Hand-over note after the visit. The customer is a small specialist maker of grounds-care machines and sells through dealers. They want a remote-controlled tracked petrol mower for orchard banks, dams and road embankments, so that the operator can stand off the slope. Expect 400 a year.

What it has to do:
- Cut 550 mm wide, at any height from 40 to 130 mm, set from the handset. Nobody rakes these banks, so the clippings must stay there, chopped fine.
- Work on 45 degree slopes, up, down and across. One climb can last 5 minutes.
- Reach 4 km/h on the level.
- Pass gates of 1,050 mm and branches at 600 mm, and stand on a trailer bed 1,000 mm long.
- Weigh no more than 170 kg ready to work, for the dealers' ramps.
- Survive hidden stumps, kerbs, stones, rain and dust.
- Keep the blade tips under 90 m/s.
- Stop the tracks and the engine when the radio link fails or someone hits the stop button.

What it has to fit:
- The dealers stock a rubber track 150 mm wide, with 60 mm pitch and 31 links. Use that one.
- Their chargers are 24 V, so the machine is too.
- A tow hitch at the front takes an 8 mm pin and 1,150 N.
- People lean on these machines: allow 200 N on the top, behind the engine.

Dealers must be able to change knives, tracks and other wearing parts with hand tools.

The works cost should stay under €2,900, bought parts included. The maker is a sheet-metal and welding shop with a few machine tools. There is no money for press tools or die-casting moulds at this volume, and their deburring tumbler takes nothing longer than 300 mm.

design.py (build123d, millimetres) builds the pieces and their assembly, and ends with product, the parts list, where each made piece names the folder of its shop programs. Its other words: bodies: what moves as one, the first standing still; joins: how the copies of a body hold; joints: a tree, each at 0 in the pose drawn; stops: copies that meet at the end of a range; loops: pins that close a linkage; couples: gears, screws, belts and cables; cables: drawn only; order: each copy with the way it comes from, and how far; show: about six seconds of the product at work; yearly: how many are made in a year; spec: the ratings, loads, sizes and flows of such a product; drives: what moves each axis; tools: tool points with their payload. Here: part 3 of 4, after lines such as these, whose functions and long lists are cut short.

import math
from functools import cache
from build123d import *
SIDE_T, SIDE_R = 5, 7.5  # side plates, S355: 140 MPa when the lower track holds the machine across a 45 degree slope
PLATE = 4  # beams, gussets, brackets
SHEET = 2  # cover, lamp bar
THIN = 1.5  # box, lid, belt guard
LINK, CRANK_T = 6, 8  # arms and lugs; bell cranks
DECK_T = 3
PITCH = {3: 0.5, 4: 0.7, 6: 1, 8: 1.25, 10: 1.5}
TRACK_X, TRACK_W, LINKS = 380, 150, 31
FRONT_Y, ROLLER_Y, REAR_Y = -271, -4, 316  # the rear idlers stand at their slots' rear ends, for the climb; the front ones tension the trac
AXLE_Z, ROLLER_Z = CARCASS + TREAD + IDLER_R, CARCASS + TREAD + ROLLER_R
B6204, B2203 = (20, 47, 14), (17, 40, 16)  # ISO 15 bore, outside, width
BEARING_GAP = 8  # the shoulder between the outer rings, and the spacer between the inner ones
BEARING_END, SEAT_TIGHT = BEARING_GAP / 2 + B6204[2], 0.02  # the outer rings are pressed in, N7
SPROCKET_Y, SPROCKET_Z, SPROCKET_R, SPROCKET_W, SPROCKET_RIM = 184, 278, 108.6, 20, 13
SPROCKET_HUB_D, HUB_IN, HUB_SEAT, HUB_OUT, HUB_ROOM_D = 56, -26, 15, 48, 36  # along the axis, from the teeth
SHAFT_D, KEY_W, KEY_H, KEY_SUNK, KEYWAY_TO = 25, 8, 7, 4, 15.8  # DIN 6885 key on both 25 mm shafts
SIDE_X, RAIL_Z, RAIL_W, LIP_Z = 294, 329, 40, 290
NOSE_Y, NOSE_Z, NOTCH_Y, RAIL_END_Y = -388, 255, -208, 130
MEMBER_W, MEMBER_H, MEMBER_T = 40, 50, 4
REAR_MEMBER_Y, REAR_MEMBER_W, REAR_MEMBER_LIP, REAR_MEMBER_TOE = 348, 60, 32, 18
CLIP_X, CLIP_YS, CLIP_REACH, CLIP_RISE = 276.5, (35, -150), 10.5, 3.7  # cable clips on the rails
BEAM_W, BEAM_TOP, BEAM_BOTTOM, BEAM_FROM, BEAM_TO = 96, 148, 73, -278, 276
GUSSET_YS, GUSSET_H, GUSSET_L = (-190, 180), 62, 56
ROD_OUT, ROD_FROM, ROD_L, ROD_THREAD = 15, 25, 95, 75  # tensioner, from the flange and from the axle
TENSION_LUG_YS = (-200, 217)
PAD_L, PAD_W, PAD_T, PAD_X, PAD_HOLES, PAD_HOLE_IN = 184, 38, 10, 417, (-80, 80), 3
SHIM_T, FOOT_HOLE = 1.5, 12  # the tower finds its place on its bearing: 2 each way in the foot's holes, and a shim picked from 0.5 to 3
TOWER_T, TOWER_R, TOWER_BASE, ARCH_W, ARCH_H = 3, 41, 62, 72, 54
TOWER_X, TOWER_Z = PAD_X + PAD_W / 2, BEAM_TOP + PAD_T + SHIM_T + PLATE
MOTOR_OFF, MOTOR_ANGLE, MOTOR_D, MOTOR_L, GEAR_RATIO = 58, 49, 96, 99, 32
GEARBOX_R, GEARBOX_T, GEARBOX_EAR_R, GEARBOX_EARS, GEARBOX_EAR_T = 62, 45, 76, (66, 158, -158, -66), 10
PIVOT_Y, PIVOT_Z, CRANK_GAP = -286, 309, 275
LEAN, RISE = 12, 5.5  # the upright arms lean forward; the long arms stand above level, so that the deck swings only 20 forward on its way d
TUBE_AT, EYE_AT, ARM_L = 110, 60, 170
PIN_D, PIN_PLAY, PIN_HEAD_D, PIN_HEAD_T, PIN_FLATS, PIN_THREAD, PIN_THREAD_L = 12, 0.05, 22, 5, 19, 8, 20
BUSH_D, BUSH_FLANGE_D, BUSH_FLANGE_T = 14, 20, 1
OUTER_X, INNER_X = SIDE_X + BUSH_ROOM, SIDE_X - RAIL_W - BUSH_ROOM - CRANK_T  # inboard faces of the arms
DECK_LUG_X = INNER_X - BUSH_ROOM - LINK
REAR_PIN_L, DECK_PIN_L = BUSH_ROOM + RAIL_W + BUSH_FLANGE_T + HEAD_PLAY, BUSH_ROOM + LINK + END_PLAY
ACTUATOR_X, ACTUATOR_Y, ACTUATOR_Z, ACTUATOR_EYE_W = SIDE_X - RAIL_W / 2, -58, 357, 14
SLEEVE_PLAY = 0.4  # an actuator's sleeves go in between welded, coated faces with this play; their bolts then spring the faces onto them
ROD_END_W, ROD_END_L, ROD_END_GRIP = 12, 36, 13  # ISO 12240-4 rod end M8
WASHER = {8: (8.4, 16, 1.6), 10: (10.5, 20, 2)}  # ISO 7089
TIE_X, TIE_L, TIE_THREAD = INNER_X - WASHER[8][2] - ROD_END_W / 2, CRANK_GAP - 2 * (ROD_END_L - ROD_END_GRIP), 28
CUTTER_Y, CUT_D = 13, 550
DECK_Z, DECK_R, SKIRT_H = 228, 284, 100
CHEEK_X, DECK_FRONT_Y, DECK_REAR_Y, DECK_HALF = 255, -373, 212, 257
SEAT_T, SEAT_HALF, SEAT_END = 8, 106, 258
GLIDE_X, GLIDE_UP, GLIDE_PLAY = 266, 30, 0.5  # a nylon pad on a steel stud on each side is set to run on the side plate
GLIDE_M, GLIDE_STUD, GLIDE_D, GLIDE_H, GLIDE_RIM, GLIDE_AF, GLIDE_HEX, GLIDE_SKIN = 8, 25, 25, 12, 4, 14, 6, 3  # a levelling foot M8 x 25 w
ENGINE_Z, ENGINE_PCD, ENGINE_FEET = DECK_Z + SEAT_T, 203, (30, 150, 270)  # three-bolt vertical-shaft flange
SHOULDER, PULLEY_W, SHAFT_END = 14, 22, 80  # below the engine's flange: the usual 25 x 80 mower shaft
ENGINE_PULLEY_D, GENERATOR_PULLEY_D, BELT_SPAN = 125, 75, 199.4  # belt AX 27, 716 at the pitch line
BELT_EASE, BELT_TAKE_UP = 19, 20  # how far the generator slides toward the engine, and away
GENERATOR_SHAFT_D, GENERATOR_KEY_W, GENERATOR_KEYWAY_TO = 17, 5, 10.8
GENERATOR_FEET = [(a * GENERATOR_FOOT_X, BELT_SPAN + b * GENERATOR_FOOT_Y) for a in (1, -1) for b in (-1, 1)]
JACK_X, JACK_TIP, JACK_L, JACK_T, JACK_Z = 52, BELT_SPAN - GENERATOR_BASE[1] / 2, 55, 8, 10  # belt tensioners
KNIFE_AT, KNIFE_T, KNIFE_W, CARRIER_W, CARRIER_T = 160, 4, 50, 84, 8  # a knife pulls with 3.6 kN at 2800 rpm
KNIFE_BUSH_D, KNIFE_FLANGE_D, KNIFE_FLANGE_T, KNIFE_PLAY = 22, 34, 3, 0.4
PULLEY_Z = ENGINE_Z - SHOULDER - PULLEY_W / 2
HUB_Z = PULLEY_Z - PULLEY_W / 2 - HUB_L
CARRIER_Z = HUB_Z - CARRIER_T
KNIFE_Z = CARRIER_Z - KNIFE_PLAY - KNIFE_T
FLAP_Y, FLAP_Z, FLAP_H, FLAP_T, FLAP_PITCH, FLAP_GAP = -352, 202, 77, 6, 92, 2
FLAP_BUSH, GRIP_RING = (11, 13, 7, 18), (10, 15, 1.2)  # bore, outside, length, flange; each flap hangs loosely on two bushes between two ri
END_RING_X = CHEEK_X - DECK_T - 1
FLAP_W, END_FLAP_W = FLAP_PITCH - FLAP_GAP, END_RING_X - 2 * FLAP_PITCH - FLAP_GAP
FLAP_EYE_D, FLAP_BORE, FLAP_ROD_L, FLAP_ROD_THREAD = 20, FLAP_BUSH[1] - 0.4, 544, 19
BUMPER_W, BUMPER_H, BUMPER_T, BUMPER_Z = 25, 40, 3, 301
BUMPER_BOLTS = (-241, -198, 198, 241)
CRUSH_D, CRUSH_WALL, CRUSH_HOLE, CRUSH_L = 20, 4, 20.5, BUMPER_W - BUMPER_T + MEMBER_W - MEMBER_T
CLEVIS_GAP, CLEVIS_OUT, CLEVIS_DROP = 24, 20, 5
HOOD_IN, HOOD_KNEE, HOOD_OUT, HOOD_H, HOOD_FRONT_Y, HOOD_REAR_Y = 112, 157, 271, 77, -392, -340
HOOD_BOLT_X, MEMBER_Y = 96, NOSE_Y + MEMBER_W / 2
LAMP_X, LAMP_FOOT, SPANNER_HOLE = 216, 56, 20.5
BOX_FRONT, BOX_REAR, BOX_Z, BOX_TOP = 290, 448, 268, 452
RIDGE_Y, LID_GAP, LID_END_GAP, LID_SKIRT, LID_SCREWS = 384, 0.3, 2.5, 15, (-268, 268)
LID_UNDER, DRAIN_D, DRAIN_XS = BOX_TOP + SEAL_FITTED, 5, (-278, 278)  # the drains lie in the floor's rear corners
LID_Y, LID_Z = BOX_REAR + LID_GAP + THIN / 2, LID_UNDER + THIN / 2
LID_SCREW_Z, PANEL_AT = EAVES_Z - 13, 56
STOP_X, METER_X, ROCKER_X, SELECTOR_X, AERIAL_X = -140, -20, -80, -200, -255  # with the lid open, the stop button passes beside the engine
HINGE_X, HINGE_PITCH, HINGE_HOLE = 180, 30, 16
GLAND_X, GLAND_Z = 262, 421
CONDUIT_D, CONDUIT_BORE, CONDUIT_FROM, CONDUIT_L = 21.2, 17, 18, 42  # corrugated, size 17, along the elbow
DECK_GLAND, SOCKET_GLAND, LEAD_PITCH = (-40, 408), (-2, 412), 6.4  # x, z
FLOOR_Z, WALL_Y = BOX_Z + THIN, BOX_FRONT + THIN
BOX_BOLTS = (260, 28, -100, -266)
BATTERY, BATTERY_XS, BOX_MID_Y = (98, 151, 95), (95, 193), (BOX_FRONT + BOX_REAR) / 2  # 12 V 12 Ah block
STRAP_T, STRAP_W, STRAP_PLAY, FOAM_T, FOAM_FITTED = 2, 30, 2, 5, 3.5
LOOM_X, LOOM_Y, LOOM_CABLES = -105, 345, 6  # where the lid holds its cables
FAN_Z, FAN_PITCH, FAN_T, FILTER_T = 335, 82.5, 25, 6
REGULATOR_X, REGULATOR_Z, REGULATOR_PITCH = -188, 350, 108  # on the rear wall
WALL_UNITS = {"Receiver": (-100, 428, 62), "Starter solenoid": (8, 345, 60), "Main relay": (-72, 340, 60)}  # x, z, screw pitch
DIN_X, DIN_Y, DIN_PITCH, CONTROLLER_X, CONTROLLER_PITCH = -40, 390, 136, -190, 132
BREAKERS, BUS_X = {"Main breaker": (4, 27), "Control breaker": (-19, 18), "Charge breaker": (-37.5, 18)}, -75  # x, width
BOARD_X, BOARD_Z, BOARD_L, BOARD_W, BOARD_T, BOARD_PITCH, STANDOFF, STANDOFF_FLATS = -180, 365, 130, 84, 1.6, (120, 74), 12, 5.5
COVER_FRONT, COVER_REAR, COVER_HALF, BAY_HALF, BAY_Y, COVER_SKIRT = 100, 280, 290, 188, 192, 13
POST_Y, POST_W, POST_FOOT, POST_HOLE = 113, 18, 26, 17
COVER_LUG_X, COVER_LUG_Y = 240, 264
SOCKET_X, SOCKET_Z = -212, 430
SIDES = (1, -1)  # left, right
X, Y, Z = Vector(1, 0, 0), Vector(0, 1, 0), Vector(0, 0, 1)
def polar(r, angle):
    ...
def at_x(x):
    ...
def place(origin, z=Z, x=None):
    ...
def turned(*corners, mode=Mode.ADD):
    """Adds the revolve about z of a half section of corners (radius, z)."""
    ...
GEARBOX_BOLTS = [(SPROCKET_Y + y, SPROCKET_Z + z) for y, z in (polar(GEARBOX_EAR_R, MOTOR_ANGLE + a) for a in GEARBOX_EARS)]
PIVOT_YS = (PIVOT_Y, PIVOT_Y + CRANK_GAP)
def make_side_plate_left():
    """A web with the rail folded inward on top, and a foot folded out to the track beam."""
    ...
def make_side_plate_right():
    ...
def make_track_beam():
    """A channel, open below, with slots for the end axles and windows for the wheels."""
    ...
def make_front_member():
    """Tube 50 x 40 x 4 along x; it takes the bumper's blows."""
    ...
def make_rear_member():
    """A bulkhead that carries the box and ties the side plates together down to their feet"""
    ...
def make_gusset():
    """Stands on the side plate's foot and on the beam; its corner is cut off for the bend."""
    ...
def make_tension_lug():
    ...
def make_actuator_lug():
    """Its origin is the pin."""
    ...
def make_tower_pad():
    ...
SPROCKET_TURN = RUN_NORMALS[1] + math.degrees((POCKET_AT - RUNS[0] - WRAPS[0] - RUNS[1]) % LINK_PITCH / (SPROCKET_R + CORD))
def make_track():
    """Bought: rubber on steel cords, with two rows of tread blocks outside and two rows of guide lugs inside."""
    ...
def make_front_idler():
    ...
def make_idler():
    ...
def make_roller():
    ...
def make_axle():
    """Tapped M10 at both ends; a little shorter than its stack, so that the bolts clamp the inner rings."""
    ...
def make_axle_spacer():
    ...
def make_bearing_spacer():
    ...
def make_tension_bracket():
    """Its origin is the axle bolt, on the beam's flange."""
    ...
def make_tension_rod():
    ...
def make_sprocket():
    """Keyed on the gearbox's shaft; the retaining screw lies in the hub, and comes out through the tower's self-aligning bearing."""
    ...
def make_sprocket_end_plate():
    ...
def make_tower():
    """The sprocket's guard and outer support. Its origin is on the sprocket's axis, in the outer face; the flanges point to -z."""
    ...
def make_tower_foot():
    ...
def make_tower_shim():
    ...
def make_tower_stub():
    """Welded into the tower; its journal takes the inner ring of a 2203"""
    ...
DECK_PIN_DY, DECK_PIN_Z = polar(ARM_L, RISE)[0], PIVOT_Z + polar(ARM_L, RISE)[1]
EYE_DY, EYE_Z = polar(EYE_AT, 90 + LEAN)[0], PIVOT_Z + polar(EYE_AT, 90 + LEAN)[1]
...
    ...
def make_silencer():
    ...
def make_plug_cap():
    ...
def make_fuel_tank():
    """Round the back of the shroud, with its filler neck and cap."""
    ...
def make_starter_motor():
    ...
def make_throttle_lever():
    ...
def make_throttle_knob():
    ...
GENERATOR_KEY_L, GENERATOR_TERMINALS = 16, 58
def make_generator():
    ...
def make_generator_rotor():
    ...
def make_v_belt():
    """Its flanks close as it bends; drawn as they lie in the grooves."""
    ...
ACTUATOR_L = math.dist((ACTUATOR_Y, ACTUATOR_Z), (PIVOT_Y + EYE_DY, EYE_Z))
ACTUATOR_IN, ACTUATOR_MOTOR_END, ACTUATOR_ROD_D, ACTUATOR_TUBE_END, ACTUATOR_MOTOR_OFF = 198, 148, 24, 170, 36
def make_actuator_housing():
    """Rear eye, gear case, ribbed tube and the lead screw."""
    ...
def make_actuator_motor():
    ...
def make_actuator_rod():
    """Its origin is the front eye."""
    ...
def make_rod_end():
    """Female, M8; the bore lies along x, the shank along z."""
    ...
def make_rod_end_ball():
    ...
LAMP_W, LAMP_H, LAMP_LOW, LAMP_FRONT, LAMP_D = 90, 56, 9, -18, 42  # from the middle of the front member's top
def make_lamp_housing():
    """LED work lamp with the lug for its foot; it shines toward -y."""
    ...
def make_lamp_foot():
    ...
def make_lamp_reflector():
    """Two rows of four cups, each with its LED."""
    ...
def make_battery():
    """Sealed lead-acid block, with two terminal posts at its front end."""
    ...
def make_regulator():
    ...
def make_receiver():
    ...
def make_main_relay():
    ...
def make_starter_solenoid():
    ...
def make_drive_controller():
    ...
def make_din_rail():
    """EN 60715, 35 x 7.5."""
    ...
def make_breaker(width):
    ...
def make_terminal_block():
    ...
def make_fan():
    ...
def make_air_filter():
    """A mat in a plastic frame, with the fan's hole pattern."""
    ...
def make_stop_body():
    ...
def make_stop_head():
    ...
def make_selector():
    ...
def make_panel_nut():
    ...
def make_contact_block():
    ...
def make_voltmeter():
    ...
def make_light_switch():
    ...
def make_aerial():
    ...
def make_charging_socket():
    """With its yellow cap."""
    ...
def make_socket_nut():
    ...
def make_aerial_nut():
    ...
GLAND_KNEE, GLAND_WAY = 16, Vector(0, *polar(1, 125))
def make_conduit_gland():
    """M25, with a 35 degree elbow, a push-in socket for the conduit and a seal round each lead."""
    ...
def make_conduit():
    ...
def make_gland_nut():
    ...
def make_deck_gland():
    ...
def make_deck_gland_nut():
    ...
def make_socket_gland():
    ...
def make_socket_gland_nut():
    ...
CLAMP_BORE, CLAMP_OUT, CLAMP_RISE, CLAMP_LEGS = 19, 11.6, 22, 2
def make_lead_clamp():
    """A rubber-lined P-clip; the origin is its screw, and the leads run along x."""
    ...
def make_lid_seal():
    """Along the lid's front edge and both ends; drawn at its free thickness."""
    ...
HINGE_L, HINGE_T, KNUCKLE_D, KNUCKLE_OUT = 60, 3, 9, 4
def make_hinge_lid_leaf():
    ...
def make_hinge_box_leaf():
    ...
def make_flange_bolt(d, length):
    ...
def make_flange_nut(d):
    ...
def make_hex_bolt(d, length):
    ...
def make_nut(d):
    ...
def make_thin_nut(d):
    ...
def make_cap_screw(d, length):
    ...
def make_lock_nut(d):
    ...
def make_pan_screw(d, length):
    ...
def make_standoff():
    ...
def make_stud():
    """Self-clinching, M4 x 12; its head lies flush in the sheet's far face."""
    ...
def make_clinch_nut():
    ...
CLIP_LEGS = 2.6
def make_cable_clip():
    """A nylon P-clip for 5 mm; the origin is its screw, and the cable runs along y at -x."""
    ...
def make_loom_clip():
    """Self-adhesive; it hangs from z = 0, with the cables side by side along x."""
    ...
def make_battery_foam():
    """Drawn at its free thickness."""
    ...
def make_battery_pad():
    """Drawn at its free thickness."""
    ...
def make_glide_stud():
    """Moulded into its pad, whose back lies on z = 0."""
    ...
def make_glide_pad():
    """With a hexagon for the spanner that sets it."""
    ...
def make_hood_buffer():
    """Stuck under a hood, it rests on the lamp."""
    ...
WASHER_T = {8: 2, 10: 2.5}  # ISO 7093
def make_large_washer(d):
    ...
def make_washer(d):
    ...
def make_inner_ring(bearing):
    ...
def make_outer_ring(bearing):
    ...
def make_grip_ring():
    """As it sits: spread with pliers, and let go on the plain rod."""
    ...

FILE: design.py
def keyway(floor, at, length, width):
    """The outline of a key on a shaft along z, on its floor at +x."""
    with BuildSketch(at_x(floor)) as slot:
        with Locations((0, at)):
            SlotOverall(length, width, rotation=90)
    return slot.sketch


def make_key(width, height, length):
    with BuildPart() as key:
        with BuildSketch():
            SlotOverall(length, width)
        extrude(amount=height)
    return key.part


def make_bush(bore=PIN_D, d=BUSH_D, length=LINK + BUSH_FLANGE_T, flange=BUSH_FLANGE_D):
    """Plastic flanged bush; the flange seats on z = 0."""
    end = BUSH_FLANGE_T - length
    with BuildPart() as bush:
        turned((bore / 2, BUSH_FLANGE_T), (flange / 2, BUSH_FLANGE_T), (flange / 2, 0), (d / 2, 0), (d / 2, end + 0.8), (d / 2 - 0.4, end), (bore / 2, end))
    return bush.part


# ---------------------------------------------------------------- where the pieces stand; copy 1 of a pair is on the left


def upright(s, x, t, y=0, z=0, lean=0):
    """For a plate drawn in y and z, of thickness t, whose inboard face lies at x on side s."""
    return place((x if s > 0 else -x - t, y, z), X, (0, *polar(1, lean)))


def outward(s, x, y, z, turn=0):
    """Its z points outward on side s."""
    return place((s * x, y, z), X * s, (0, *polar(1, turn)))


def inward(s, x, y, z):
    return place((s * x, y, z), X * -s)


def down(x, y, z):
    return place((x, y, z), -Z)


def on_wall(x, z):
    return place((x, WALL_Y, z), Y, -X)


def key_on(shaft_d, sunk, at):
    return place((shaft_d / 2 - sunk, 0, at), X, Z)


AXLES = ((FRONT_Y, AXLE_Z), (ROLLER_Y, ROLLER_Z), (REAR_Y, AXLE_Z))
WHEELS = [outward(s, TRACK_X, y, z) for s in SIDES for y, z in AXLES]
FLIPS, BEARING_ZS = (Rot(), Rot(180, 0, 0)), (-BEARING_END, BEARING_GAP / 2)
TENSIONERS = [place((s * (TRACK_X + f * BEAM_W / 2), y, AXLE_Z), X * (s * f), Y * way) for s in SIDES for f in SIDES for y, way in ((FRONT_Y, 1), (REAR_Y, -1))]
TENSION_LUGS = [at * Pos(abs(y - at.position.Y), 0, 0) for at, y in zip(TENSIONERS, TENSION_LUG_YS * 4)]
ROLLER_ENDS = [wheel_at * flip * Pos(0, 0, BEAM_W / 2) for wheel_at in WHEELS[1::3] for flip in FLIPS]
PADS = [Pos(s * PAD_X, SPROCKET_Y, BEAM_TOP) * Rot(0, 0, 90 - 90 * s) for s in SIDES]
PAD_BOLTS = [pad * Pos(-PAD_HOLE_IN, y, PAD_T + SHIM_T + PLATE) for pad in PADS for y in PAD_HOLES]
GEARBOXES = [outward(s, SIDE_X, SPROCKET_Y, SPROCKET_Z, MOTOR_ANGLE) for s in SIDES]
MOTORS = [gearbox * Pos(MOTOR_OFF, 0, 0) for gearbox in GEARBOXES]
GEAR_SHAFTS = [outward(s, SIDE_X, SPROCKET_Y, SPROCKET_Z, SPROCKET_TURN) for s in SIDES]
SPROCKETS = [outward(s, TRACK_X, SPROCKET_Y, SPROCKET_Z, SPROCKET_TURN) for s in SIDES]
CROSS_DY, CROSS_DZ = polar(TUBE_AT, 90 + LEAN)
DECK_PINS = [(s, y + DECK_PIN_DY) for s in SIDES for y in PIVOT_YS]
EYES = [(s, y + EYE_DY) for s in SIDES for y in PIVOT_YS]
ROD_ENDS = [place((s * TIE_X, y + EYE_DY, EYE_Z), Y * way, X) for s in SIDES for y, way in zip(PIVOT_YS, (1, -1))]
ACTUATOR_WAY = Vector(0, PIVOT_Y + EYE_DY - ACTUATOR_Y, EYE_Z - ACTUATOR_Z).normalized()
ACTUATORS = [place((s * ACTUATOR_X, ACTUATOR_Y, ACTUATOR_Z), ACTUATOR_WAY, X) for s in SIDES]
LUG_OFF = LUG_GAP / 2
DECK, ENGINE, GENERATOR = Pos(0, CUTTER_Y, DECK_Z), Pos(0, CUTTER_Y, ENGINE_Z), Pos(0, CUTTER_Y + BELT_SPAN, ENGINE_Z)
CAGE = ENGINE * Pos(0, 0, SHROUD_TOP) * Rot(0, 0, ENGINE_FEET[0])
KNIVES = [Pos(s * KNIFE_AT, CUTTER_Y, KNIFE_Z) * Rot(0, 0, 90 - 90 * s) for s in SIDES]
FLAP_XS = [FLAP_PITCH * (1.5 - k) for k in range(4)]
END_FLAP_X = (2 * FLAP_PITCH + END_RING_X) / 2
FLAPS_AT = [*[(x, FLAP_W) for x in FLAP_XS], (END_FLAP_X, END_FLAP_W), (-END_FLAP_X, END_FLAP_W)]
RING_XS = [END_RING_X, *[FLAP_PITCH * k for k in (2, 1, 0, -1, -2)], -END_RING_X]
JACKS = [ENGINE * place((s * JACK_X, JACK_TIP, JACK_Z), -Y) for s in SIDES]

GLIDE_Z = DECK_Z + GLIDE_UP
GLIDES = [inward(s, SIDE_X - SIDE_T - GLIDE_PLAY - GLIDE_H, CUTTER_Y, GLIDE_Z) for s in SIDES]
CLAMP = DECK * place((-RIB_X, CLAMP_Y, CLAMP_UP), -X, -Y)
BATTERY_PADS = [place(Vector(x, BOX_MID_Y, FLOOR_Z + BATTERY[2] / 2) + way * across / 2, way, Z)
                for x, s in zip(BATTERY_XS, (-1, 1)) for way, across in ((X * s, BATTERY[0]), (Y, BATTERY[1]), (-Y, BATTERY[1]))]
CLIP_SCREWS = [Pos(s * CLIP_X, y, RAIL_Z) * Rot(0, 0, 90 - 90 * s) for s in SIDES for y in CLIP_YS]
LAMPS = [Pos(s * LAMP_X, MEMBER_Y, RAIL_Z) for s in SIDES]
KNUCKLES = [(s * HINGE_X, BOX_FRONT - KNUCKLE_OUT, LID_UNDER + THIN + KNUCKLE_OUT) for s in SIDES]
SWITCHES = [PANEL.location * Pos(x, 0, 0) for x in (STOP_X, SELECTOR_X)]
BOARD = place((BOARD_X, WALL_Y + STANDOFF, BOARD_Z), Y, -X)
REGULATOR = place((REGULATOR_X, BOX_REAR - THIN, REGULATOR_Z), -Y, X)
GLANDS = [place((s * GLAND_X, BOX_FRONT, GLAND_Z), -Y, X) for s in SIDES]
DIN_Z = FLOOR_Z + 7.5
STUDS = [*[Pos(x, y, BOX_Z) for x, y in FLOOR_STUDS], *[place((x, WALL_Y, BOX_TOP - HINGE_HOLE), -Y) for x in HINGE_XS]]
UNIT_SCREWS = [*[place((x, BOX_FRONT, z), -Y) for x, z in WALL_SCREWS], *[place((x, BOX_REAR, z), Y) for x, z in REGULATOR_SCREWS]]

if __name__ == "__main__":
    gusset, tension_lug, actuator_lug, pad, foot = make_gusset(), make_tension_lug(), make_actuator_lug(), make_tower_pad(), make_tower_foot()
    beam, track, idler, roller, axle, axle_spacer, bearing_spacer = make_track_beam(), make_track(), make_idler(), make_roller(), make_axle(), make_axle_spacer(), make_bearing_spacer()
    inner, outer, front_idler, bracket, tension_rod = make_inner_ring(B6204), make_outer_ring(B6204), make_front_idler(), make_tension_bracket(), make_tension_rod()
    sprocket, tower, stub, gearbox, gear_shaft, gear_bearing = make_sprocket(), make_tower(), make_tower_stub(), make_gearbox(), make_gearbox_shaft(), make_gearbox_bearing()
    bush, deck_pin, deck_lug, rod_end, ball, thin_nut = make_bush(), make_deck_pin(), make_deck_lug(), make_rod_end(), make_rod_end_ball(), make_thin_nut(8)
    housing, knife, plain_flap, box_end, gland = make_actuator_housing(), make_knife(), make_flap(), make_box_end(), make_conduit_gland()
    flap_bush, grip_ring, air_filter = make_bush(*FLAP_BUSH), make_grip_ring(), make_air_filter()
    assembly = Compound(children=[
        Pos() * make_side_plate_left(),  # Side plate left-1
        Pos() * make_side_plate_right(),  # Side plate right-1
        Pos(0, MEMBER_Y, RAIL_Z - MEMBER_H / 2) * make_front_member(),  # Front member-1
        Pos(0, REAR_MEMBER_Y, BOX_Z) * make_rear_member(),  # Rear member-1
        *[Pos(s * TRACK_X, 0, 0) * beam for s in SIDES],  # Track beam
        *[place((s * SIDE_X, y + s * PLATE / 2, BEAM_TOP), Y * -s, X * s) * gusset for s in SIDES for y in GUSSET_YS],  # Gusset
        *[at * place((0, 0, 0), X, Y) * tension_lug for at in TENSION_LUGS],  # Tension lug
        *[upright(s, x, PLATE, ACTUATOR_Y, ACTUATOR_Z) * actuator_lug for s in SIDES for x in (ACTUATOR_X + LUG_OFF, ACTUATOR_X - LUG_OFF - PLATE)],  # Actuator lug
        *[at * pad for at in PADS],  # Tower pad
        *[Pos(s * TRACK_X, 0, 0) * track for s in SIDES],  # Track
        *[at * front_idler for at in WHEELS[::3]],  # Front idler
        *[at * idler for at in WHEELS[2::3]],  # Idler
        *[at * roller for at in WHEELS[1::3]],  # Roller
        *[at * axle for at in WHEELS],  # Axle
        *[at * Pos(0, 0, z) * inner for at in WHEELS for z in BEARING_ZS],  # Wheel bearing inner ring
        *[at * Pos(0, 0, z) * outer for at in WHEELS for z in BEARING_ZS],  # Wheel bearing outer ring
        *[at * Pos(0, 0, -BEARING_GAP / 2) * bearing_spacer for at in WHEELS],  # Bearing spacer
        *[at * flip * Pos(0, 0, BEARING_END) * axle_spacer for at in WHEELS for flip in FLIPS],  # Axle spacer
        *[at * bracket for at in TENSIONERS],  # Tension bracket
        *[at * place((ROD_FROM, 0, ROD_OUT), X) * tension_rod for at in TENSIONERS],  # Tension rod
        *[at * place((0, 0, ROD_OUT), -X) * make_nut(10) for at in TENSION_LUGS],  # Tension nut
        *[at * place((LINK, 0, ROD_OUT), X) * make_nut(10) for at in TENSION_LUGS],  # Tension lock nut
        *[at * Pos(0, 0, PLATE) * make_flange_bolt(10, 25) for at in TENSIONERS],  # Idler bolt
        *[at * make_large_washer(10) for at in ROLLER_ENDS],  # Roller washer
        *[at * Pos(0, 0, WASHER_T[10]) * make_flange_bolt(10, 25) for at in ROLLER_ENDS],  # Roller bolt
        *[at * gearbox for at in GEARBOXES],  # Gearbox
        *[at * Pos(0, 0, z) * gear_bearing for at in GEARBOXES for z in GEAR_BEARING_ZS],  # Gearbox bearing
        *[at * gear_shaft for at in GEAR_SHAFTS],  # Gearbox shaft
        *[at * make_motor_can() for at in MOTORS],  # Motor can
        *[at * make_motor_shield() for at in MOTORS],  # Motor shield
        *[at * make_motor_brake() for at in MOTORS],  # Motor brake
        *[at * make_motor_rotor() for at in MOTORS],  # Motor rotor
        *[outward(s, SIDE_X + GEARBOX_EAR_T, y, z) * make_flange_bolt(8, 25) for s in SIDES for y, z in GEARBOX_BOLTS],  # Gearbox bolt
        *[inward(s, SIDE_X - SIDE_T, y, z) * make_flange_nut(8) for s in SIDES for y, z in GEARBOX_BOLTS],  # Gearbox nut
        *[at * key_on(SHAFT_D, KEY_SUNK, SPROCKET_KEY_AT) * make_key(KEY_W, KEY_H, SPROCKET_KEY_L) for at in GEAR_SHAFTS],  # Sprocket key
        *[at * sprocket for at in SPROCKETS],  # Sprocket
        *[at * Pos(0, 0, HUB_SEAT) * make_sprocket_end_plate() for at in SPROCKETS],  # Sprocket end plate
        *[at * Pos(0, 0, HUB_SEAT + LINK) * make_cap_screw(10, 25) for at in SPROCKETS],  # Sprocket bolt
        *[at * Pos(0, 0, HUB_OUT - B2203[2]) * make_inner_ring(B2203) for at in SPROCKETS],  # Tower bearing inner ring
        *[at * Pos(0, 0, HUB_OUT - B2203[2]) * make_outer_ring(B2203) for at in SPROCKETS],  # Tower bearing outer ring
        *[outward(s, TOWER_X, SPROCKET_Y, SPROCKET_Z, 90 - 90 * s) * tower for s in SIDES],  # Tower
        *[outward(s, TOWER_X - TOWER_T, SPROCKET_Y, SPROCKET_Z) * stub for s in SIDES],  # Tower stub
        *[at * Pos(0, 0, PAD_T) * make_tower_shim() for at in PADS],  # Tower shim
        *[at * Pos(0, 0, PAD_T + SHIM_T) * foot for at in PADS],  # Tower foot
        *[at * make_large_washer(8) for at in PAD_BOLTS],  # Tower washer
        *[at * Pos(0, 0, WASHER_T[8]) * make_flange_bolt(8, 16) for at in PAD_BOLTS],  # Tower bolt
        *[at * bush for s in SIDES for y in PIVOT_YS for at in (outward(s, SIDE_X, y, PIVOT_Z), inward(s, SIDE_X - RAIL_W, y, PIVOT_Z))],  # Pivot bush
        *[upright(s, OUTER_X, LINK, PIVOT_Y, PIVOT_Z, LEAN) * make_crank_arm() for s in SIDES],  # Crank arm
        *[upright(s, INNER_X, CRANK_T, PIVOT_Y, PIVOT_Z, LEAN) * make_front_bell_crank() for s in SIDES],  # Front bell crank
        *[upright(s, INNER_X, CRANK_T, PIVOT_YS[1], PIVOT_Z, LEAN) * make_rear_bell_crank() for s in SIDES],  # Rear bell crank
        Pos(0, PIVOT_Y + CROSS_DY, PIVOT_Z + CROSS_DZ) * make_cross_tube(),  # Cross tube-1
        *[outward(s, OUTER_X + LINK, PIVOT_Y, PIVOT_Z) * make_front_pivot_pin() for s in SIDES],  # Front pivot pin
        *[outward(s, INNER_X + CRANK_T + REAR_PIN_L, PIVOT_YS[1], PIVOT_Z) * make_rear_pivot_pin() for s in SIDES],  # Rear pivot pin
        *[inward(s, INNER_X, y, PIVOT_Z) * make_lock_nut(PIN_THREAD) for s in SIDES for y in PIVOT_YS],  # Pivot nut
        *[inward(s, INNER_X, y, DECK_PIN_Z) * deck_pin for s, y in DECK_PINS],  # Deck pin
        *[inward(s, INNER_X - DECK_PIN_L, y, DECK_PIN_Z) * make_large_washer(8) for s, y in DECK_PINS],  # Deck pin washer
        *[inward(s, INNER_X - DECK_PIN_L - WASHER_T[8], y, DECK_PIN_Z) * make_hex_bolt(8, 20) for s, y in DECK_PINS],  # Deck pin bolt
        *[outward(s, DECK_LUG_X + LINK, y, DECK_PIN_Z) * bush for s, y in DECK_PINS],  # Deck bush
        *[outward(s, INNER_X + CRANK_T + SLEEVE_PLAY / 2, y, EYE_Z) * make_eye_sleeve() for s, y in EYES[::2]],  # Eye sleeve
        *[outward(s, ACTUATOR_X - LUG_SLEEVE_L / 2, ACTUATOR_Y, ACTUATOR_Z) * make_lug_sleeve() for s in SIDES],  # Lug sleeve
        *[outward(s, OUTER_X + LINK, y, EYE_Z) * make_hex_bolt(8, 90) for s, y in EYES[::2]],  # Front eye bolt
        *[outward(s, INNER_X + CRANK_T, y, EYE_Z) * make_hex_bolt(8, 35) for s, y in EYES[1::2]],  # Rear eye bolt
        *[inward(s, INNER_X, y, EYE_Z) * make_washer(8) for s, y in EYES],  # Eye washer
        *[inward(s, TIE_X - ROD_END_W / 2, y, EYE_Z) * make_lock_nut(8) for s, y in EYES],  # Eye nut
        *[at * rod_end for at in ROD_ENDS],  # Rod end
        *[at * place((0, 0, 0), X) * ball for at in ROD_ENDS],  # Rod end ball
        *[at * Pos(0, 0, ROD_END_L) * thin_nut for at in ROD_ENDS],  # Tie rod nut
        *[at * Pos(0, 0, ROD_END_L - ROD_END_GRIP) * make_tie_rod() for at in ROD_ENDS[::2]],  # Tie rod
        *[at * housing for at in ACTUATORS],  # Actuator housing
        *[at * Pos(0, ACTUATOR_MOTOR_OFF, 0) * make_actuator_motor() for at in ACTUATORS],  # Actuator motor
        *[at * Pos(0, 0, ACTUATOR_L) * make_actuator_rod() for at in ACTUATORS],  # Actuator rod
        *[outward(s, ACTUATOR_X + LUG_OFF + PLATE, ACTUATOR_Y, ACTUATOR_Z) * make_hex_bolt(8, 35) for s in SIDES],  # Actuator bolt
        *[inward(s, ACTUATOR_X - LUG_OFF - PLATE, ACTUATOR_Y, ACTUATOR_Z) * make_lock_nut(8) for s in SIDES],  # Actuator nut
        DECK * make_deck_top(),  # Deck top-1
        Pos(0, CUTTER_Y, SKIRT_Z) * Rot(0, 0, -RING_ANGLE) * make_deck_ring(),  # Deck ring-1
        *[upright(s, CHEEK_X - DECK_T, DECK_T, CUTTER_Y, SKIRT_Z) * make_deck_cheek() for s in SIDES],  # Deck cheek
        DECK * make_engine_seat(),  # Engine seat-1
        *[upright(s, SEAT_HALF, PLATE, CUTTER_Y, DECK_Z) * make_deck_rib() for s in SIDES],  # Deck rib
        DECK * place((0, SEAT_FROM, 0), -Y) * make_front_rib(),  # Front rib-1
        *[DECK * place((0, LUG_YS[1] + s * PLATE / 2, 0), Y * -s, X * s) * make_rear_rib() for s in SIDES],  # Rear rib
        *[upright(s, DECK_LUG_X, LINK, y, DECK_PIN_Z) * deck_lug for s, y in DECK_PINS],  # Deck lug
        *[upright(s, GLIDE_X, JACK_T, CUTTER_Y, GLIDE_Z) * make_glide_lug() for s in SIDES],  # Glide lug
        *[at * make_glide_stud() for at in GLIDES],  # Glide
        *[at * make_glide_pad() for at in GLIDES],  # Glide pad
        *[inward(s, GLIDE_X, CUTTER_Y, GLIDE_Z) * thin_nut for s in SIDES],  # Glide nut
        *[at * Pos(0, 0, BELT_EASE) * make_jack_lug() for at in JACKS],  # Jack lug
        *[at * Pos(0, 0, JACK_L) * make_hex_bolt(8, JACK_L) for at in JACKS],  # Jack screw
        *[at * Pos(0, 0, BELT_EASE + JACK_T) * thin_nut for at in JACKS],  # Jack nut
        CLAMP * make_lead_clamp(),  # Lead clamp-1
        CLAMP * Pos(0, 0, CLAMP_LEGS) * make_flange_bolt(6, 16),  # Lead clamp bolt-1
        CLAMP * down(0, 0, -PLATE) * make_flange_nut(6),  # Lead clamp nut-1
        *[Pos(x, FLAP_Y, FLAP_Z) * plain_flap for x in FLAP_XS],  # Flap
        *[Pos(s * END_FLAP_X, FLAP_Y, FLAP_Z) * make_end_flap() for s in SIDES],  # End flap
        *[place((x + s * (width / 2 - BUSH_FLANGE_T), FLAP_Y, FLAP_Z), X * s) * flap_bush for x, width in FLAPS_AT for s in SIDES],  # Flap bush
        *[place((x, FLAP_Y, FLAP_Z), X) * grip_ring for x in RING_XS],  # Flap ring
        place((-FLAP_ROD_L / 2, FLAP_Y, FLAP_Z), X) * make_flap_rod(),  # Flap rod-1
        *[outward(s, CHEEK_X, FLAP_Y, FLAP_Z) * make_washer(10) for s in SIDES],  # Flap rod washer
        *[outward(s, CHEEK_X + WASHER[10][2], FLAP_Y, FLAP_Z) * make_lock_nut(10) for s in SIDES],  # Flap rod nut
        ENGINE * make_engine_block(),  # Engine block-1
        ENGINE * make_crankshaft(),  # Crankshaft-1
        ENGINE * make_engine_shroud(),  # Engine shroud-1
        CAGE * make_recoil_cage(),  # Recoil cage-1
        *[CAGE * Pos(*polar(CAGE_NUT_R, 120 * k), 3) * make_cage_nut() for k in range(3)],  # Cage nut
        CAGE * make_starter_grip(),  # Starter grip-1
        ENGINE * make_air_cleaner(),  # Air cleaner-1
        ENGINE * make_carburettor(),  # Carburettor-1
        ENGINE * make_intake_elbow(),  # Intake elbow-1
        ENGINE * make_silencer(),  # Silencer-1
        ENGINE * make_plug_cap(),  # Plug cap-1
        ENGINE * make_fuel_tank(),  # Fuel tank-1
        ENGINE * make_starter_motor(),  # Starter motor-1
        ENGINE * make_throttle_lever(),  # Throttle lever-1
        ENGINE * make_throttle_knob(),  # Throttle knob-1
        *[DECK * down(x, y, -DECK_T) * make_flange_bolt(10, 25) for x, y in ENGINE_BOLTS],  # Engine bolt
        GENERATOR * make_generator(),  # Generator-1
        GENERATOR * make_generator_rotor(),  # Generator rotor-1
        *[ENGINE * Pos(x, y, 8) * make_flange_bolt(8, 16) for x, y in GENERATOR_FEET],  # Generator bolt
        GENERATOR * key_on(GENERATOR_SHAFT_D, 3, PULLEY_Z - ENGINE_Z) * make_key(GENERATOR_KEY_W, GENERATOR_KEY_W, GENERATOR_KEY_L),  # Generator key-1
        Pos(0, CUTTER_Y + BELT_SPAN, PULLEY_Z) * make_generator_pulley(),  # Generator pulley-1
        GENERATOR * down(0, 0, -SHOULDER - PULLEY_W) * make_pulley_end_plate(),  # Pulley end plate-1
        GENERATOR * down(0, 0, -SHOULDER - PULLEY_W - LINK) * make_flange_bolt(8, 20),  # Pulley bolt-1
        ENGINE * key_on(SHAFT_D, KEY_SUNK, CRANK_KEY_AT) * make_key(KEY_W, KEY_H, CRANK_KEY_L),  # Crankshaft key-1
        Pos(0, CUTTER_Y, PULLEY_Z) * make_engine_pulley(),  # Engine pulley-1
        Pos(0, CUTTER_Y, PULLEY_Z) * make_v_belt(),  # V-belt-1
        DECK * Pos(0, 0, -DECK_T) * make_belt_guard(),  # Belt guard-1
        *[DECK * down(x, y, -DECK_T - THIN) * make_flange_bolt(6, 12) for x, y in GUARD_BOLTS],  # Guard bolt
        Pos(0, CUTTER_Y, HUB_Z) * make_blade_hub(),  # Blade hub-1
        Pos(0, CUTTER_Y, CARRIER_Z) * make_knife_carrier(),  # Knife carrier-1
        down(0, CUTTER_Y, CARRIER_Z) * make_flange_bolt(10, 25),  # Cutter bolt-1
        *[down(x, CUTTER_Y + y, CARRIER_Z) * make_flange_bolt(8, 20) for x, y in DRIVE_BOLTS],  # Carrier bolt
        *[at * knife for at in KNIVES],  # Knife
        *[at * make_knife_bush() for at in KNIVES],  # Knife bush
        *[at * down(0, 0, -KNIFE_FLANGE_T) * make_flange_bolt(10, 30) for at in KNIVES],  # Knife bolt
        *[at * Pos(0, 0, HUB_Z - KNIFE_Z) * make_flange_nut(10) for at in KNIVES],  # Knife nut
        Pos(0, NOSE_Y - BUMPER_W / 2, BUMPER_Z) * make_bumper(),  # Bumper-1
        *[upright(s, CLEVIS_GAP / 2, PLATE, NOSE_Y - BUMPER_W, BUMPER_Z) * make_clevis_lug() for s in SIDES],  # Clevis lug
        *[Pos(x, NOSE_Y - BUMPER_W + BUMPER_T + CRUSH_L / 2, BUMPER_Z) * Rot(0, 0, 90) * make_crush_sleeve() for x in BUMPER_BOLTS],  # Crush sleeve
        *[place((x, NOSE_Y - BUMPER_W, BUMPER_Z), -Y) * make_flange_bolt(10, 80) for x in BUMPER_BOLTS],  # Bumper bolt
        *[place((x, NOSE_Y + MEMBER_W, BUMPER_Z), Y) * make_flange_nut(10) for x in BUMPER_BOLTS],  # Bumper nut
        Pos(0, MEMBER_Y, RAIL_Z) * make_lamp_bar(),  # Lamp bar-1
        *[Pos(s * HOOD_BOLT_X, MEMBER_Y, RAIL_Z + SHEET) * make_washer(8) for s in SIDES],  # Lamp bar washer
        *[Pos(s * HOOD_BOLT_X, MEMBER_Y, RAIL_Z + SHEET + WASHER[8][2]) * make_hex_bolt(8, 20) for s in SIDES],  # Lamp bar bolt
        *[down(s * HOOD_BOLT_X, MEMBER_Y, RAIL_Z - MEMBER_T) * make_flange_nut(8) for s in SIDES],  # Lamp bar nut
        *[at * make_lamp_housing() for at in LAMPS],  # Lamp housing
        *[at * place((0, LAMP_FRONT + 12, LAMP_LOW + LAMP_H / 2), -Y) * make_lamp_reflector() for at in LAMPS],  # Lamp reflector
        *[at * Rot(0, 0, 90 - 90 * s) * make_lamp_foot() for s, at in zip(SIDES, LAMPS)],  # Lamp foot
        *[at * Pos(-s * LAMP_FOOT, 0, 3) * make_flange_bolt(6, 16) for s, at in zip(SIDES, LAMPS)],  # Lamp bolt
        *[at * down(-s * LAMP_FOOT, 0, -MEMBER_T) * make_flange_nut(6) for s, at in zip(SIDES, LAMPS)],  # Lamp nut
        *[at * Pos(0, -3, HOOD_H - SHEET) * make_hood_buffer() for at in LAMPS],  # Hood buffer
        *[at * make_cable_clip() for at in CLIP_SCREWS[::2]],  # Actuator cable clip
        *[at * down(0, 0, -SIDE_T) * make_cable_clip() for at in CLIP_SCREWS],  # Lamp cable clip
        *[at * Pos(0, 0, t) * make_pan_screw(4, 16) for at, t in zip(CLIP_SCREWS, (CLIP_LEGS, 0) * 2)],  # Clip screw
        *[at * down(0, 0, -SIDE_T - CLIP_LEGS) * make_lock_nut(4) for at in CLIP_SCREWS],  # Clip nut
        Pos() * make_box_tray(),  # Box tray-1
        *[upright(s, SIDE_X - THIN, THIN) * box_end for s in SIDES],  # Box end
        *[Pos(s * COVER_LUG_X, COVER_LUG_Y, BOX_TOP) * make_cover_lug() for s in SIDES],  # Cover lug
        *[at * make_stud() for at in STUDS],  # Stud
        *[at * Pos(0, 0, THIN + t) * make_lock_nut(4) for at, t in zip(STUDS, [1] * 2 + [3] * 6)],  # Stud nut
        *[at * make_pan_screw(4, 12) for at in UNIT_SCREWS],  # Unit screw
        *[at * down(0, 0, -THIN - 3) * make_lock_nut(4) for at in UNIT_SCREWS],  # Unit nut
        *[place((x, BOX_REAR - THIN, LID_SCREW_Z), -Y) * make_clinch_nut() for x in LID_SCREWS],  # Lid nut
        *[Pos(x, REAR_MEMBER_Y, FLOOR_Z + STRAP_T * (x > 0)) * make_flange_bolt(8, 16) for x in BOX_BOLTS],  # Box bolt
        *[down(x, REAR_MEMBER_Y, BOX_Z - DECK_T) * make_flange_nut(8) for x in BOX_BOLTS],  # Box nut
        *[Pos(x, BOX_MID_Y, FLOOR_Z) * make_battery() for x in BATTERY_XS],  # Battery
        Pos(0, REAR_MEMBER_Y, FLOOR_Z) * make_battery_strap(),  # Battery strap-1
        Pos(sum(BATTERY_XS) / 2, REAR_MEMBER_Y, FLOOR_Z + BATTERY[2] + FOAM_FITTED) * make_battery_foam(),  # Battery foam-1

        *[at * make_battery_pad() for at in BATTERY_PADS],  # Battery pad
        REGULATOR * make_regulator(),  # Regulator-1
        on_wall(*WALL_UNITS["Receiver"][:2]) * make_receiver(),  # Receiver-1
        on_wall(*WALL_UNITS["Starter solenoid"][:2]) * make_starter_solenoid(),  # Starter solenoid-1
        on_wall(*WALL_UNITS["Main relay"][:2]) * make_main_relay(),  # Main relay-1
        Pos(CONTROLLER_X, DIN_Y, FLOOR_Z) * make_drive_controller(),  # Drive controller-1
        Pos(DIN_X, DIN_Y, FLOOR_Z) * make_din_rail(),  # DIN rail-1
        Pos(BREAKERS["Main breaker"][0], DIN_Y, DIN_Z) * make_breaker(BREAKERS["Main breaker"][1]),  # Main breaker-1
        Pos(BREAKERS["Control breaker"][0], DIN_Y, DIN_Z) * make_breaker(BREAKERS["Control breaker"][1]),  # Control breaker-1
        Pos(BREAKERS["Charge breaker"][0], DIN_Y, DIN_Z) * make_breaker(BREAKERS["Charge breaker"][1]),  # Charge breaker-1
        Pos(BUS_X, DIN_Y, DIN_Z) * make_terminal_block(),  # Terminal block-1
        BOARD * make_control_board(),  # Control board-1
        *[BOARD * Pos(x, y, -STANDOFF) * make_standoff() for x, y in BOARD_HOLES],  # Standoff
        *[BOARD * Pos(x, y, BOARD_T) * make_pan_screw(3, 6) for x, y in BOARD_HOLES],  # Board screw
        *[BOARD * down(x, y, -STANDOFF - THIN) * make_pan_screw(3, 6) for x, y in BOARD_HOLES],  # Standoff screw
        *[inward(s, SIDE_X - THIN, BOX_MID_Y, FAN_Z) * air_filter for s in SIDES],  # Air filter
        inward(-1, SIDE_X - THIN - FILTER_T, BOX_MID_Y, FAN_Z) * make_fan(),  # Fan-1
        *[outward(-1, SIDE_X, y, z) * make_pan_screw(4, 40) for y, z in FAN_HOLES],  # Fan screw
        *[outward(1, SIDE_X, y, z) * make_pan_screw(4, 16) for y, z in FAN_HOLES],  # Filter screw
        *[inward(s, SIDE_X - THIN - FILTER_T - FAN_T * (s < 0), y, z) * make_lock_nut(4) for s in SIDES for y, z in FAN_HOLES],  # Fan nut
        *[at * gland for at in GLANDS],  # Conduit gland
        *[at * place(Z * GLAND_KNEE + GLAND_WAY * CONDUIT_FROM, GLAND_WAY, X) * make_conduit() for at in GLANDS],  # Conduit
        *[on_wall(s * GLAND_X, GLAND_Z) * make_gland_nut() for s in SIDES],  # Gland nut
        place((DECK_GLAND[0], BOX_FRONT, DECK_GLAND[1]), -Y) * make_deck_gland(),  # Deck gland-1
        on_wall(*DECK_GLAND) * make_deck_gland_nut(),  # Deck gland nut-1
        place((SOCKET_GLAND[0], BOX_FRONT, SOCKET_GLAND[1]), -Y) * make_socket_gland(),  # Socket gland-1
        on_wall(*SOCKET_GLAND) * make_socket_gland_nut(),  # Socket gland nut-1
        Pos() * make_lid(),  # Lid-1
        Pos() * make_lid_seal(),  # Lid seal-1
        *[Pos(*at) * make_hinge_lid_leaf() for at in KNUCKLES],  # Hinge lid leaf
        *[place(at, -Y, -X) * make_hinge_box_leaf() for at in KNUCKLES],  # Hinge box leaf
        *[Pos(x, BOX_FRONT + HINGE_HOLE, LID_UNDER + THIN + HINGE_T) * make_pan_screw(4, 8) for x in HINGE_XS],  # Hinge screw
        *[down(x, BOX_FRONT + HINGE_HOLE, LID_UNDER) * make_clinch_nut() for x in HINGE_XS],  # Hinge nut
        Pos(LOOM_X, LOOM_Y, LID_UNDER) * make_loom_clip(),  # Loom clip-1
        *[place((x, LID_Y + THIN / 2, LID_SCREW_Z), Y) * make_pan_screw(4, 8) for x in LID_SCREWS],  # Lid screw
        SWITCHES[0] * make_stop_body(),  # Stop button body-1
        SWITCHES[0] * make_stop_head(),  # Stop button head-1
        SWITCHES[0] * Pos(0, 0, -THIN - 6) * make_panel_nut(),  # Stop button nut-1
        SWITCHES[0] * make_contact_block(),  # Stop button contacts-1
        SWITCHES[1] * make_selector(),  # Main switch-1
        SWITCHES[1] * Pos(0, 0, -THIN - 6) * make_panel_nut(),  # Main switch nut-1
        SWITCHES[1] * make_contact_block(),  # Main switch contacts-1
        PANEL.location * Pos(METER_X, 0, 0) * make_voltmeter(),  # Voltmeter-1
        PANEL.location * Pos(ROCKER_X, 0, 0) * make_light_switch(),  # Light switch-1
        PANEL.location * Pos(AERIAL_X, 0, 0) * make_aerial(),  # Aerial-1
        PANEL.location * down(AERIAL_X, 0, -THIN) * make_aerial_nut(),  # Aerial nut-1
        *[Pos(s * ACTUATOR_X, POST_Y, RAIL_Z) * make_post() for s in SIDES],  # Post
        *[Pos(s * ACTUATOR_X, POST_Y - POST_HOLE, RAIL_Z + PLATE) * make_flange_bolt(6, 16) for s in SIDES],  # Post bolt
        *[down(s * ACTUATOR_X, POST_Y - POST_HOLE, RAIL_Z - SIDE_T) * make_flange_nut(6) for s in SIDES],  # Post nut
        Pos(0, 0, BOX_TOP) * make_top_cover(),  # Top cover-1
        *[Pos(x, y, BOX_TOP + SHEET) * make_flange_bolt(6, 10) for x, y in COVER_BOLTS],  # Cover screw
        place((SOCKET_X, COVER_FRONT, SOCKET_Z), -Y) * make_charging_socket(),  # Charging socket-1
        place((SOCKET_X, COVER_FRONT + SHEET, SOCKET_Z), Y) * make_socket_nut(),  # Socket nut-1
    ])

# ---------------------------------------------------------------- pieces

STEEL, STRONG, BAR, ORANGE, BLACK, ZINC = "mild steel S235", "structural steel S355", "steel C45", "#f2501a paint", "#141416 paint", "zinc steel"
PLASTIC, ALLOY = "#232325 plastic", "aluminium"
MADE = {  # count, material, finish
    "Side plate left": (1, STRONG, ORANGE), "Side plate right": (1, STRONG, ORANGE), "Front member": (1, STRONG, ORANGE), "Rear member": (1, STRONG, ORANGE),
    "Track beam": (2, STRONG, ORANGE), "Gusset": (4, STRONG, ORANGE), "Tension lug": (8, STEEL, ORANGE), "Actuator lug": (4, STRONG, ORANGE), "Tower pad": (2, STEEL, ORANGE),
    "Front idler": (2, "cast iron", BLACK), "Idler": (2, "cast iron", BLACK), "Roller": (2, "cast iron", BLACK), "Sprocket": (2, "ductile iron", BLACK),
    "Axle": (6, BAR, ZINC), "Axle spacer": (12, STEEL, ZINC), "Bearing spacer": (6, STEEL, ZINC), "Tension bracket": (8, STEEL, BLACK), "Tension rod": (8, STEEL, BLACK),
    "Tower": (2, STEEL, BLACK), "Tower stub": (2, STEEL, BLACK), "Tower foot": (2, STEEL, BLACK), "Tower shim": (2, STEEL, "blackened steel"),
    "Crank arm": (2, STRONG, BLACK), "Front bell crank": (2, STRONG, BLACK), "Rear bell crank": (2, STRONG, BLACK), "Cross tube": (1, STRONG, BLACK),
    "Front pivot pin": (2, BAR, ZINC), "Rear pivot pin": (2, BAR, ZINC), "Deck pin": (4, BAR, ZINC), "Eye sleeve": (2, BAR, ZINC), "Lug sleeve": (2, BAR, ZINC), "Tie rod": (2, STEEL, ZINC),
    "Deck top": (1, STEEL, BLACK), "Deck ring": (1, STEEL, BLACK), "Deck cheek": (2, STEEL, BLACK), "Engine seat": (1, STEEL, BLACK), "Deck lug": (4, STEEL, BLACK),
    "Deck rib": (2, STEEL, BLACK), "Front rib": (1, STEEL, BLACK), "Rear rib": (2, STEEL, BLACK), "Glide lug": (2, STEEL, BLACK),
    "Jack lug": (2, STEEL, BLACK), "Belt guard": (1, STEEL, BLACK), "Flap": (4, "rubber NR", "black rubber"), "End flap": (2, "rubber NR", "black rubber"), "Flap rod": (1, STEEL, ZINC),
    "Engine pulley": (1, "aluminium 6061-T6", ALLOY), "Generator pulley": (1, "aluminium 6061-T6", ALLOY), "Blade hub": (1, BAR, ZINC),
    "Knife carrier": (1, STRONG, "blackened steel"), "Knife": (2, "wear steel 450 HB", "blackened steel"), "Knife bush": (2, BAR, "blackened steel"),
    "Sprocket end plate": (2, STEEL, ZINC), "Pulley end plate": (1, STEEL, ZINC), "Crush sleeve": (4, STEEL, ZINC),
    "Bumper": (1, STEEL, BLACK), "Clevis lug": (2, STEEL, BLACK), "Lamp bar": (1, STEEL, ORANGE),
    "Box tray": (1, STEEL, ORANGE), "Box end": (2, STEEL, ORANGE), "Cover lug": (2, STEEL, ORANGE), "Lid": (1, STEEL, ORANGE), "Top cover": (1, STEEL, ORANGE),
    "Post": (2, STEEL, BLACK), "Battery strap": (1, STEEL, ZINC), "Control board": (1, "FR4", "green plastic"),
}


def thread(male, d, start, end, pitch=None, at=(0, 0)):
    return {"male": male, "d": d, "pitch": pitch or PITCH[d], "from": [*at, start], "to": [*at, end]}


def bought(count, name, material=None, finish=None, grams=None, *threads, **more):
    entry = {"bought": name, "material": material, "finish": finish, "grams": grams, "threads": list(threads), **more}
    return count, {key: value for key, value in entry.items() if value}


def standard(count, name):
    return bought(count, name, finish=ZINC)


def flange_bolts(count, d, length, serrated=False):
    """Those that go into a tapped hole are serrated under the head or set with threadlocker; the others have a serrated or an all-metal lock nut."""
    grams = round(make_flange_bolt(d, length).volume * 0.0074)
    return bought(count, "serrated " * serrated + f"hex flange bolt M{d} x {length}, class 8.8, zinc plated, DIN 6921", "steel, class 8.8", ZINC, grams, thread(True, d, -min(max(length - 26, 0), 54), -length))


def flange_nuts(count, d):
    return bought(count, f"serrated flange nut M{d}, class 8, zinc plated, DIN 6923", "steel, class 8", ZINC, round(make_flange_nut(d).volume * 0.0078), thread(False, d, 0, d))


def large_washers(count, d):
    return bought(count, f"large or penny washer ISO7093 M{d}, {3 * d} x {WASHER_T[d]}, zinc steel", ZINC, ZINC, round(make_large_washer(d).volume * 0.0078))


def keys(count, width, height, length):
    return bought(count, f"parallel key DIN6885 A {width} x {height} x {length}, steel C45", BAR, "steel", round(width * height * length * 0.0075))


GEARMOTOR = f"brushed DC motor 24 V 800 W, 3000 rpm, with spring brake and {GEAR_RATIO}:1 gearbox"
PETROL = "vertical-shaft petrol engine 224 cc, 5.1 kW, with 24 V electric starter, recoil, silencer with exhaust elbow and 1.4 l tank"
ALTERNATOR = "permanent-magnet generator 28 V, 1500 W, three-phase"
ACTUATOR = "electric linear actuator 24 V, 1500 N, 6 mm/s, stroke 50, self-locking, with adjustable limit switches"
LAMP, BUSHES = "LED work lamp 24 V, 18 W, IP67, with foot", "flanged plain bush 12 x 14 x 7, flange 20, plastic"
CLIP, ALIGNING = "one-screw cable clamp for 5 mm, 10 wide, M4", "self-aligning ball bearing 2203-2RS, 17 x 40 x 16"
GLIDE = f"levelling foot, fixed base M{GLIDE_M} x {GLIDE_STUD}, base {GLIDE_D}, 100 kg"
ROD_END, HINGE = "rod end ISO 12240-4 K, female M8, lined", "butt hinge 60 x 58, black steel"
STOP, SELECTOR = "mushroom emergency stop switch 22 mm, twist release, one NC and one NO contact, 16 A, IP65", "rotary main switch 22 mm, off and on, 16 A, IP65"
BOUGHT = {
    "Track": bought(2, f"rubber track {TRACK_W} x 60 x {LINKS}, steel cord", "rubber NR", "#3c3d41 rubber", 7000),
    "Wheel bearing inner ring": bought(12, "BEARING 6204-2RS", "bearing steel", "steel", 32), "Wheel bearing outer ring": bought(12, "BEARING 6204-2RS", "bearing steel", "steel", 74),
    "Tower bearing inner ring": bought(2, ALIGNING, "bearing steel", "steel", 28), "Tower bearing outer ring": bought(2, ALIGNING, "bearing steel", "steel", 60),
    "Tension nut": standard(8, "ISO4032 M10"), "Tension lock nut": standard(8, "ISO4032 M10"),
    "Idler bolt": flange_bolts(8, 10, 25, True), "Roller washer": large_washers(4, 10), "Roller bolt": flange_bolts(4, 10, 25, True),
    "Gearbox": bought(2, GEARMOTOR, "aluminium A380", BLACK, 1500), "Gearbox bearing": bought(4, GEARMOTOR, "bearing steel", "steel", 80),
    "Gearbox shaft": bought(2, GEARMOTOR, "steel", "steel", 1300, thread(False, 10, GEAR_SHAFT_END, GEAR_SHAFT_END - 22)),
    "Motor can": bought(2, GEARMOTOR, "steel", BLACK, 1400), "Motor shield": bought(2, GEARMOTOR, "aluminium A380", ALLOY, 220),
    "Motor brake": bought(2, GEARMOTOR, "steel", BLACK, 420), "Motor rotor": bought(2, GEARMOTOR, "steel", "steel", 1600),
    "Gearbox bolt": flange_bolts(8, 8, 25), "Gearbox nut": flange_nuts(8, 8), "Sprocket key": keys(2, KEY_W, KEY_H, SPROCKET_KEY_L),
    "Sprocket bolt": standard(2, "ISO4762 M10x25"),  # set with threadlocker
    "Tower washer": large_washers(4, 8), "Tower bolt": flange_bolts(4, 8, 16),  # set with threadlocker
    "Pivot bush": bought(8, BUSHES, "acetal (POM)", PLASTIC, 1), "Deck bush": bought(4, BUSHES, "acetal (POM)", PLASTIC, 1),
    "Pivot nut": standard(4, "ISO7040 M8"), "Deck pin washer": large_washers(4, 8), "Deck pin bolt": standard(4, "ISO4017 M8x20"),  # set with threadlocker
    "Front eye bolt": standard(2, "ISO4017 M8x90"), "Rear eye bolt": standard(2, "ISO4017 M8x35"), "Eye washer": standard(4, "ISO7089 M8"), "Eye nut": standard(4, "ISO7040 M8"),
    "Rod end": bought(4, ROD_END, ZINC, ZINC, 33, thread(False, 8, ROD_END_L, ROD_END_L - 16)), "Rod end ball": bought(4, ROD_END, "bearing steel", "chrome", 10),
    "Tie rod nut": standard(4, "ISO4035 M8"),
    "Actuator housing": bought(2, ACTUATOR, "aluminium A380", "#c9ccd0 paint", 520), "Actuator motor": bought(2, ACTUATOR, "steel", "#c9ccd0 paint", 450),
    "Actuator rod": bought(2, ACTUATOR, ALLOY, ALLOY, 180), "Actuator bolt": standard(2, "ISO4017 M8x35"), "Actuator nut": standard(2, "ISO7040 M8"),
    "Jack screw": standard(2, f"ISO4017 M8x{JACK_L}"), "Jack nut": standard(2, "ISO4035 M8"),
    "Glide": bought(2, GLIDE, ZINC, ZINC, 11.5, thread(True, GLIDE_M, 0, GLIDE_STUD)), "Glide pad": bought(2, GLIDE, "PA6", PLASTIC, 2.4),
    "Glide nut": standard(2, f"ISO4035 M{GLIDE_M}"),  # set with threadlocker
    "Lead clamp": bought(1, f"rubber-lined cable clamp for {CLAMP_BORE} mm, 12 wide, M6", ZINC, ZINC, 12), "Lead clamp bolt": flange_bolts(1, 6, 16), "Lead clamp nut": flange_nuts(1, 6),
    "Flap bush": bought(12, "nylon shoulder sleeve 11 x 13 x 7, flange 18", "PA6", PLASTIC, 0.6),
    "Flap ring": bought(7, "grip ring for a plain 10 mm shaft, free bore 9.65, 1.2 thick", "spring steel", "blackened steel", 0.9),
    "Flap rod washer": standard(2, "ISO7089 M10"), "Flap rod nut": standard(2, "ISO7040 M10"),
    "Engine block": bought(1, PETROL, "aluminium A380", "#6d6f72 paint", 6000, *[thread(False, 10, 0, 20, at=at) for at in ENGINE_BOLTS]),
    "Crankshaft": bought(1, PETROL, "steel", "steel", 4200, thread(False, 10, -SHAFT_END, 24 - SHAFT_END)),
    "Engine shroud": bought(1, PETROL, "PP", "#38383a plastic", 600), "Recoil cage": bought(1, PETROL, "steel", "#2a2b2e paint", 550),
    "Cage nut": bought(3, PETROL, ZINC, ZINC, 4), "Starter grip": bought(1, PETROL, "PP", PLASTIC, 30), "Air cleaner": bought(1, PETROL, "PP", "#38383a plastic", 300),
    "Carburettor": bought(1, PETROL, "zinc", ALLOY, 350), "Intake elbow": bought(1, PETROL, "PA6-GF30", PLASTIC, 60), "Silencer": bought(1, PETROL, "steel", BLACK, 900),
    "Plug cap": bought(1, PETROL, "steel", "chrome", 50), "Fuel tank": bought(1, PETROL, "HDPE", PLASTIC, 450), "Starter motor": bought(1, PETROL, "steel", BLACK, 1100),
    "Throttle lever": bought(1, PETROL, ZINC, ZINC, 120), "Throttle knob": bought(1, PETROL, "PP", PLASTIC, 15), "Engine bolt": flange_bolts(3, 10, 25, True),
    "Generator": bought(1, ALTERNATOR, "aluminium A380", ALLOY, 2400),
    "Generator rotor": bought(1, ALTERNATOR, "steel", "steel", 1600, thread(False, 8, 1 - SHOULDER - PULLEY_W, 21 - SHOULDER - PULLEY_W)),
    "Generator bolt": flange_bolts(4, 8, 16, True), "Generator key": keys(1, GENERATOR_KEY_W, GENERATOR_KEY_W, GENERATOR_KEY_L),
    "Pulley bolt": flange_bolts(1, 8, 20, True), "Crankshaft key": keys(1, KEY_W, KEY_H, CRANK_KEY_L),
    "V-belt": bought(1, "raw-edge cogged V-belt AX 27, 13 x 8, inside length 686", "rubber CR", "black rubber", 70),  # its cogs aren't drawn
    "Guard bolt": flange_bolts(4, 6, 12, True), "Cutter bolt": flange_bolts(1, 10, 25, True), "Carrier bolt": flange_bolts(2, 8, 20, True),
    "Knife bolt": flange_bolts(2, 10, 30), "Knife nut": bought(2, "all-metal prevailing-torque flange nut M10, class 10, zinc plated, DIN 6927", "steel, class 10", ZINC, 11, thread(False, 10, 0, 10)),
    "Bumper bolt": flange_bolts(4, 10, 80), "Bumper nut": flange_nuts(4, 10),
    "Lamp bar washer": standard(2, "ISO7089 M8"), "Lamp bar bolt": standard(2, "ISO4017 M8x20"), "Lamp bar nut": flange_nuts(2, 8),
    "Lamp housing": bought(2, LAMP, "aluminium A380", BLACK, 190), "Lamp reflector": bought(2, LAMP, "PC", "chrome", 30), "Lamp foot": bought(2, LAMP, "steel", BLACK, 60),
    "Lamp bolt": flange_bolts(2, 6, 16), "Lamp nut": flange_nuts(2, 6), "Hood buffer": bought(2, "self-adhesive rubber foot 20 x 10, 6 kg", "polyurethane", "black rubber", 2.5),
    "Actuator cable clip": bought(2, CLIP, "PA6", PLASTIC, 0.6), "Lamp cable clip": bought(4, CLIP, "PA6", PLASTIC, 0.6), "Clip screw": standard(4, "ISO7045 M4x16"), "Clip nut": standard(4, "ISO10511 M4"),
    "Box bolt": flange_bolts(4, 8, 16), "Box nut": flange_nuts(4, 8), "Stud": standard(8, "STUD M4x12"), "Stud nut": standard(8, "ISO10511 M4"),
    "Unit screw": standard(8, "ISO7045 M4x12"), "Unit nut": standard(8, "ISO10511 M4"),
    "Battery foam": bought(1, "self-adhesive EPDM foam strip 30 x 5, 180 long", "foam", "black rubber", 4), "Battery pad": bought(6, "self-adhesive EPDM foam pad 60 x 30 x 3", "foam", "black rubber", 0.7),
    "Battery": bought(2, "sealed lead-acid AGM starter battery 12 V 12 Ah, 180 A, 151 x 98 x 95", "ABS", PLASTIC, 3600),
    "Regulator": bought(1, "three-phase rectifier and charge regulator 28 V, 50 A", "aluminium A380", ALLOY, 260),
    "Receiver": bought(1, "radio receiver 2.4 GHz, 6 channels, 5 V, with fail-safe, in a set with its handset", "ABS", PLASTIC, 20),
    "Starter solenoid": bought(1, "starter solenoid 24 V, 150 A", "steel", ZINC, 170), "Main relay": bought(1, "power relay 24 V, 200 A continuous", "PA6-GF30", PLASTIC, 160),
    "Drive controller": bought(1, "two-channel brushed motor driver 24 V, 2 x 40 A, 2 x 80 A peak, with brake outputs", ALLOY, "#1f4f9a paint", 420),
    "DIN rail": bought(1, f"DIN rail EN 60715, 35 x 7.5, {DIN_PITCH + 16} long", ZINC, ZINC, 52),
    "Main breaker": bought(1, "DC circuit breaker 100 A, one pole, for DIN rail", "PA6", "white plastic", 160),
    "Charge breaker": bought(1, "DC circuit breaker 63 A, one pole, for DIN rail", "PA6", "white plastic", 110),
    "Control breaker": bought(1, "DC circuit breaker 16 A, one pole, for DIN rail", "PA6", "white plastic", 100),
    "Terminal block": bought(1, "two-pole distribution block 200 A, for DIN rail", "PA6", "grey plastic", 180),
